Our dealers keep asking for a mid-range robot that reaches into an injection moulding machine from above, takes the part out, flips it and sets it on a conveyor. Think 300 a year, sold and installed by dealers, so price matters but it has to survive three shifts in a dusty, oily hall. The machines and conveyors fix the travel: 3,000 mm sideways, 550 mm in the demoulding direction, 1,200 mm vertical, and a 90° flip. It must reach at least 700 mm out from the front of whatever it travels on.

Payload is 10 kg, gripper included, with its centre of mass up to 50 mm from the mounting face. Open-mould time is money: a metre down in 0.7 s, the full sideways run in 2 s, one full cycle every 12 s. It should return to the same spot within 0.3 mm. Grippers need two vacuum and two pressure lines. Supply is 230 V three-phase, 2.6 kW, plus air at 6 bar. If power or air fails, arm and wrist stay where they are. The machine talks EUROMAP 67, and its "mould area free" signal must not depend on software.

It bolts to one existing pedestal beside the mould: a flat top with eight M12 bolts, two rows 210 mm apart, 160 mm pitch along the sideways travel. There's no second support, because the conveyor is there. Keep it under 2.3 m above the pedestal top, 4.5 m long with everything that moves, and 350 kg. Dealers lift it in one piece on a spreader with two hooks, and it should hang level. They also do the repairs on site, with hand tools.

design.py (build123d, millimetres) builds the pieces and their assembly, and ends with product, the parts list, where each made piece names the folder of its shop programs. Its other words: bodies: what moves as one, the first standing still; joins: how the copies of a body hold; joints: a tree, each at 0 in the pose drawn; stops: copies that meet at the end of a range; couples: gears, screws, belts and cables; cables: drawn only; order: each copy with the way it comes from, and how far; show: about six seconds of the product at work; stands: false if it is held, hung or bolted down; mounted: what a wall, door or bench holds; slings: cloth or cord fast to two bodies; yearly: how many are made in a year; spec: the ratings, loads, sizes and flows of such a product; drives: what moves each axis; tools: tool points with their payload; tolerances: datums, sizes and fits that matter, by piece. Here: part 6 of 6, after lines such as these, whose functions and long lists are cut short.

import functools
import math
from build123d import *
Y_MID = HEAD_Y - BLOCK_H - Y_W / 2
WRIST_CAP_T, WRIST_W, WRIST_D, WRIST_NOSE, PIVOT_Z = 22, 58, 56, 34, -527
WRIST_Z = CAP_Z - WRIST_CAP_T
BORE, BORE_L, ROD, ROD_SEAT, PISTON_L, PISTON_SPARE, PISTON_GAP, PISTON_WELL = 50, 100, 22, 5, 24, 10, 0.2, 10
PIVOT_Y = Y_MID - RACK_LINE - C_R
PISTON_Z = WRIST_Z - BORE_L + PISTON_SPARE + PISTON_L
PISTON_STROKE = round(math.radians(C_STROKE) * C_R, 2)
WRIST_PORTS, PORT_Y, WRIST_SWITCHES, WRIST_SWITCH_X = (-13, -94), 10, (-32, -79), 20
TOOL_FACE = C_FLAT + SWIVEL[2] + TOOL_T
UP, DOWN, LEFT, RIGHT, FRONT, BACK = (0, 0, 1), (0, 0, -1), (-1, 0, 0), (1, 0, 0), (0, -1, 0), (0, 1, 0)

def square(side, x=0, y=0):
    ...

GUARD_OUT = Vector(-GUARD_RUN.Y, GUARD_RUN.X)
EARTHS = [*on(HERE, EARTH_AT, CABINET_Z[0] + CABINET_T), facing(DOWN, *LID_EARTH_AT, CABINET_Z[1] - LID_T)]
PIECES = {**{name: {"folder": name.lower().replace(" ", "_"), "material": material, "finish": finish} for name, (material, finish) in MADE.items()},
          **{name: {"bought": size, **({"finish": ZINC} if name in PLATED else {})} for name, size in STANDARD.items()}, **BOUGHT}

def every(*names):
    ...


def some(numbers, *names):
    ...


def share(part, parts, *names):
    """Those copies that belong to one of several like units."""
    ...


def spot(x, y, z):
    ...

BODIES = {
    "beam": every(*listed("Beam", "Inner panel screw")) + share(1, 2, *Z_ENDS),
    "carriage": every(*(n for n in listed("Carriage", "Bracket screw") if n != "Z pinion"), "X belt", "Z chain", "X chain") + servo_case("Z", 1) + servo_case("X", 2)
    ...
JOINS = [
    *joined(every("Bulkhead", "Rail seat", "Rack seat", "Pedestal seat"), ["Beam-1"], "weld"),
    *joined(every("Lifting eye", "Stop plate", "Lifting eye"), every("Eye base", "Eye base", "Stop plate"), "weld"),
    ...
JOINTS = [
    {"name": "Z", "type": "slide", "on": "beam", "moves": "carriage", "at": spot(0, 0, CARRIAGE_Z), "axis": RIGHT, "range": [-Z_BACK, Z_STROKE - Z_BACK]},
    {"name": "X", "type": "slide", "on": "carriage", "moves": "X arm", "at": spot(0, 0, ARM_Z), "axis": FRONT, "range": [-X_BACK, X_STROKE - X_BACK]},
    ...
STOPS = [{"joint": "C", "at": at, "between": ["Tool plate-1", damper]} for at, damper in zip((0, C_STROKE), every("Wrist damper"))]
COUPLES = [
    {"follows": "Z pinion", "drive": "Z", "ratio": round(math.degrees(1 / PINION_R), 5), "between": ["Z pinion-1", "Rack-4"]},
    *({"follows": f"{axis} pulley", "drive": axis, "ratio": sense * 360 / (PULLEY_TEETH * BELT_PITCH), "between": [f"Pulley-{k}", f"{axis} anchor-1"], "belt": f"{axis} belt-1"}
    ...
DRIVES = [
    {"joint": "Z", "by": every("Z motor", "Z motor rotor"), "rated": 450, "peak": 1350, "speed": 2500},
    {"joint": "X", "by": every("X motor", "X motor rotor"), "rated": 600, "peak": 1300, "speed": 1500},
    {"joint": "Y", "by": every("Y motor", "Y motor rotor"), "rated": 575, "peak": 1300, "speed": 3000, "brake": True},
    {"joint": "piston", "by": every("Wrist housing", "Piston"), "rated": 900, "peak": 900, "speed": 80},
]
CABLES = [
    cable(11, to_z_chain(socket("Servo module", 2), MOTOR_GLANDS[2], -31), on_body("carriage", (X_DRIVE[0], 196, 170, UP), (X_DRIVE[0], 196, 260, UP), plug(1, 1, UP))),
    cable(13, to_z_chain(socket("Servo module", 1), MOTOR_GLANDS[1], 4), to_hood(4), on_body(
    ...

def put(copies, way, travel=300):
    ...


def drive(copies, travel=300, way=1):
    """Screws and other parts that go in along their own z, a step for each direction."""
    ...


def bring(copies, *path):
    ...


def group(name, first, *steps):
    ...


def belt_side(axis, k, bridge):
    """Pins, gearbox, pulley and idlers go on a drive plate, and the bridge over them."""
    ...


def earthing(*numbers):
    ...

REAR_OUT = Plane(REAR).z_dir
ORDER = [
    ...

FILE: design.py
    put(["X stop-2"], DOWN, 300), *drive(share(2, 2, "X stop screw"), 300), bring(["X buffer-2"], (0, -15, 0), (0, 0, -60), (0, 600, 0)),
    put("X anchor", LEFT, 1900), *drive("X anchor screw", 1900), *drive("X tension screw", 100),
    {"put": ["X belt-1"], "in_place": "threaded"}, put(share(1, 2, "Belt clamp"), LEFT, 1900), *drive(share(1, 2, "Clamp screw"), 1900),
    group("Y drive", ["Y drive plate-1"], *belt_side("Y", 2, "Drive bridge")), put(["@Y drive"], LEFT, 1900), *drive("Y plate screw", 100),
    group("Y arm", ["Y profile-1"], put("Y rail", BACK, 60), *drive("Y rail screw", 60), put(share(1, 2, "Y anchor nut"), DOWN, 100), put(share(2, 2, "Y anchor nut"), UP, 100),
          put(["Y anchor-2"], LEFT, 60), *drive(share(2, 2, "Y anchor screw"), 60),
          put("Slot nut", DOWN, 1100), put("Top plate", UP, 40), *drive("Top screw", 60), *drive(["Y tension screw-2"], 60), bring(["Y buffer-2"], (0, 0, -15), (0, 60, 0)),
          put("Switch cam", RIGHT, 60), *drive("Cam screw", 60),
          group("valves", ["Valve plate-1"], put(every("Valve terminal", "Ejector block"), FRONT, 60), *drive("Valve screw", 100)), put(["@valves"], FRONT, 120), *drive("Valve plate screw", 120),
          group("guard", ["Guard-1"], *drive("Tie mount", 100), *drive("Tie screw", 40),
                *drive("Tool coupling", 120), *(bring([nut], (-9 * GUARD_OUT.X, 0, -9 * GUARD_OUT.Y), (0, 100, 0)) for nut in every("Coupling nut"))),
          put(["@guard"], FRONT, 150), *drive("Guard screw", 120)),
    put(["@Y arm"], UP, 1000),
    put(["Y anchor-1"], LEFT, 1950), *drive(share(1, 2, "Y anchor screw"), 1950),
    {"put": ["Y belt-1"], "in_place": "threaded"}, put(share(2, 2, "Belt clamp"), LEFT, 1950), *drive(share(2, 2, "Clamp screw"), 1950),
    group("bush", ["Rod bush-1"], {"put": every("Rod seal", "Rod wiper"), "in_place": "opened"}),
    group("piston", ["Piston-1"], put("Piston magnet", UP, 20), {"put": every("Piston seal", "Wear band"), "in_place": "opened"}),
    group("pinion", ["Wrist pinion-1"], put(some([1], "Wrist bearing inner", "Wrist bearing outer"), LEFT, 30), put("Wrist spacer", RIGHT, 30),
          put(some([2], "Wrist bearing inner", "Wrist bearing outer"), RIGHT, 30), *drive("Tool dowel", 40)),
    group("wrist cap", ["Wrist cap-1"], {"put": ["Cap seal-1"], "in_place": "opened"}),
    group("wrist", ["Wrist housing-1"], put(["@bush"], UP, 170), put("Piston rack", DOWN, 160), put(["@piston"], UP, 110), *drive("Piston washer", 110), *drive("Piston screw", 120),
          put(["@wrist cap"], UP, 50), *drive("Housing screw", 50), put(["@pinion"], FRONT, 100), *drive("Axle bush", 40), put("Wrist axle", RIGHT, 80), *drive("Axle screw", 40),
          *drive("Wrist damper", 60), *drive("Damper nut", 60), *drive("Rack nipple", 30), *drive("Cheek plate", 30),
          put("Swivel block", FRONT, 40), put("Tool plate", FRONT, 40), *drive("Tool plate screw", 60), *drive("Wrist switch", 40), *drive("Wrist switch screw", 40)),
    group("foot", ["Foot plate-1"], *drive(["Y buffer-1"], 30)), put(["@foot"], DOWN, 80), *drive(["Y tension screw-1"], 80), put(["@wrist"], DOWN, 80),
    *(bring([copy], (0, 0, -55), (math.copysign(200, x), 0, 0)) for copy, (x, _) in zip(every("Wrist screw"), square(2))), *drive(every("Throttle", "Throttle banjo"), 150),
    put("Switch bracket", FRONT, 400), *drive("Switch bracket screw", 250), put("Arm-up switch", RIGHT, 1900), put("Switch nut", RIGHT, 1900),
    group("chain post", ["Chain post front-1"], *drive("Air gauge", 100), *drive("Gauge nut", 250), put("Chain post back", BACK, 80)),
    put(["@chain post"], RIGHT, 2100), *drive("Post foot screw", 1300), *drive("Post stay screw", 1400),
    group("hood", ["Hood-1"], *drive("Hatch nut", 20)), put(["@hood"], BACK, 1500), *drive("Hood screw", 1900),
    # Grommets are squeezed into their holes
    {"put": every("Roof grommet", "Shoulder grommet"), "in_place": "opened"}, put("Card hatch", UP, 1200), *drive("Hatch screw", 1200),
    group("X chain arm", ["X chain base-1"], put("X chain bracket", UP, 60)), put(["@X chain arm"], UP, 1200), *drive("Roof screw", 1200), put("Rear cap", REAR_OUT, 400), *drive("Cap washer", 400), *drive("Cap screw", 400),
    # A chain is laid in link by link
    *({"put": [f"{axis} chain-1"], "in_place": "threaded"} for axis in "ZXY"), *drive(share(1, 2, "Z chain screw"), 150),
    bring(share(2, 2, "Z chain screw"), (0, 0, -30), (0, 900, 0)), *drive(every("X chain screw", "Y chain screw"), 30),
    bring("Z chain nut", (0, 0, 70), (0, 900, 0)), *drive(every("X chain nut", "Y chain nut"), 15),
    put("X drive cover", LEFT, 1900), *drive("X cover screw", 30),
    group("Y cover", ["Y drive cover-1"], put("Cover post", BACK, 140)), put(["@Y cover"], FRONT, 320), *drive("Post screw", 50),
    put("Valve cover", FRONT, 200), *drive("Valve cover screw", 30),
    group("lid", ["Cabinet lid-1"], *earthing(len(EARTHS))), put(["@lid"], BACK, 1000), *drive("Lid screw", 30),
]

product = {
    "name": "Top-entry robot for injection moulding machines",
    "yearly": 300,
    "pieces": PIECES,
    "bodies": BODIES,
    "joins": JOINS,
    "joints": JOINTS,
    "stops": STOPS,
    "couples": COUPLES,
    "slings": [["Z chain-1", "beam", "carriage"], ["X chain-1", "carriage", "X arm"], ["Y chain-1", "X arm", "Y arm"], ["X belt-1", "carriage", "X arm"], ["Y belt-1", "X arm", "Y arm"]],
    "drives": DRIVES,
    "tools": [{"on": "Tool plate-1", "at": spot(0, PIVOT_Y - TOOL_FACE, PIVOT_Z), "payload_kg": 10}],
    "cables": CABLES,
    "order": ORDER,
    "tolerances": {"together": [["Rack", "Rack seat"]]},
    "show": [{"move": {"Y": -245}, "seconds": 0.35}, {"move": {"Z": -1100}, "seconds": 0.9}, {"move": {"Y": 520}, "seconds": 0.6}, {"move": {"X": 300}, "seconds": 0.45},
             {"move": {"X": 60}, "seconds": 0.4}, {"move": {"Y": -245}, "seconds": 0.6}, {"move": {"Z": 550, "piston": PISTON_STROKE}, "seconds": 1.25},
             {"move": {"Y": 400, "X": 200}, "seconds": 0.6}, {"move": {"Y": 0, "X": 0}, "seconds": 0.45}, {"move": {"Z": 0, "piston": 0}, "seconds": 0.9}],
    "stands": False,
    "mounted": ["Beam-1"],
    "spec": {
        "grams": 265000,
        "volts": 230,
        "watts": 2600,
        "loads": [{"on": "Tool plate-1", "newtons": 100, "way": DOWN}, {"in": "Wrist housing-1", "bar": 6}],
        "flows": [{"of": "air", "bar": 6, "in": spot(WRIST_W / 2 - 5.5, Y_MID + PORT_Y, WRIST_Z + port), "out": spot(-18, Y_MID, PISTON_Z + z), "open": {"piston": 0}, "bore": 2}
                  for port, z in zip(WRIST_PORTS, (10, -PISTON_L - PISTON_SPARE / 2))],
    },
}
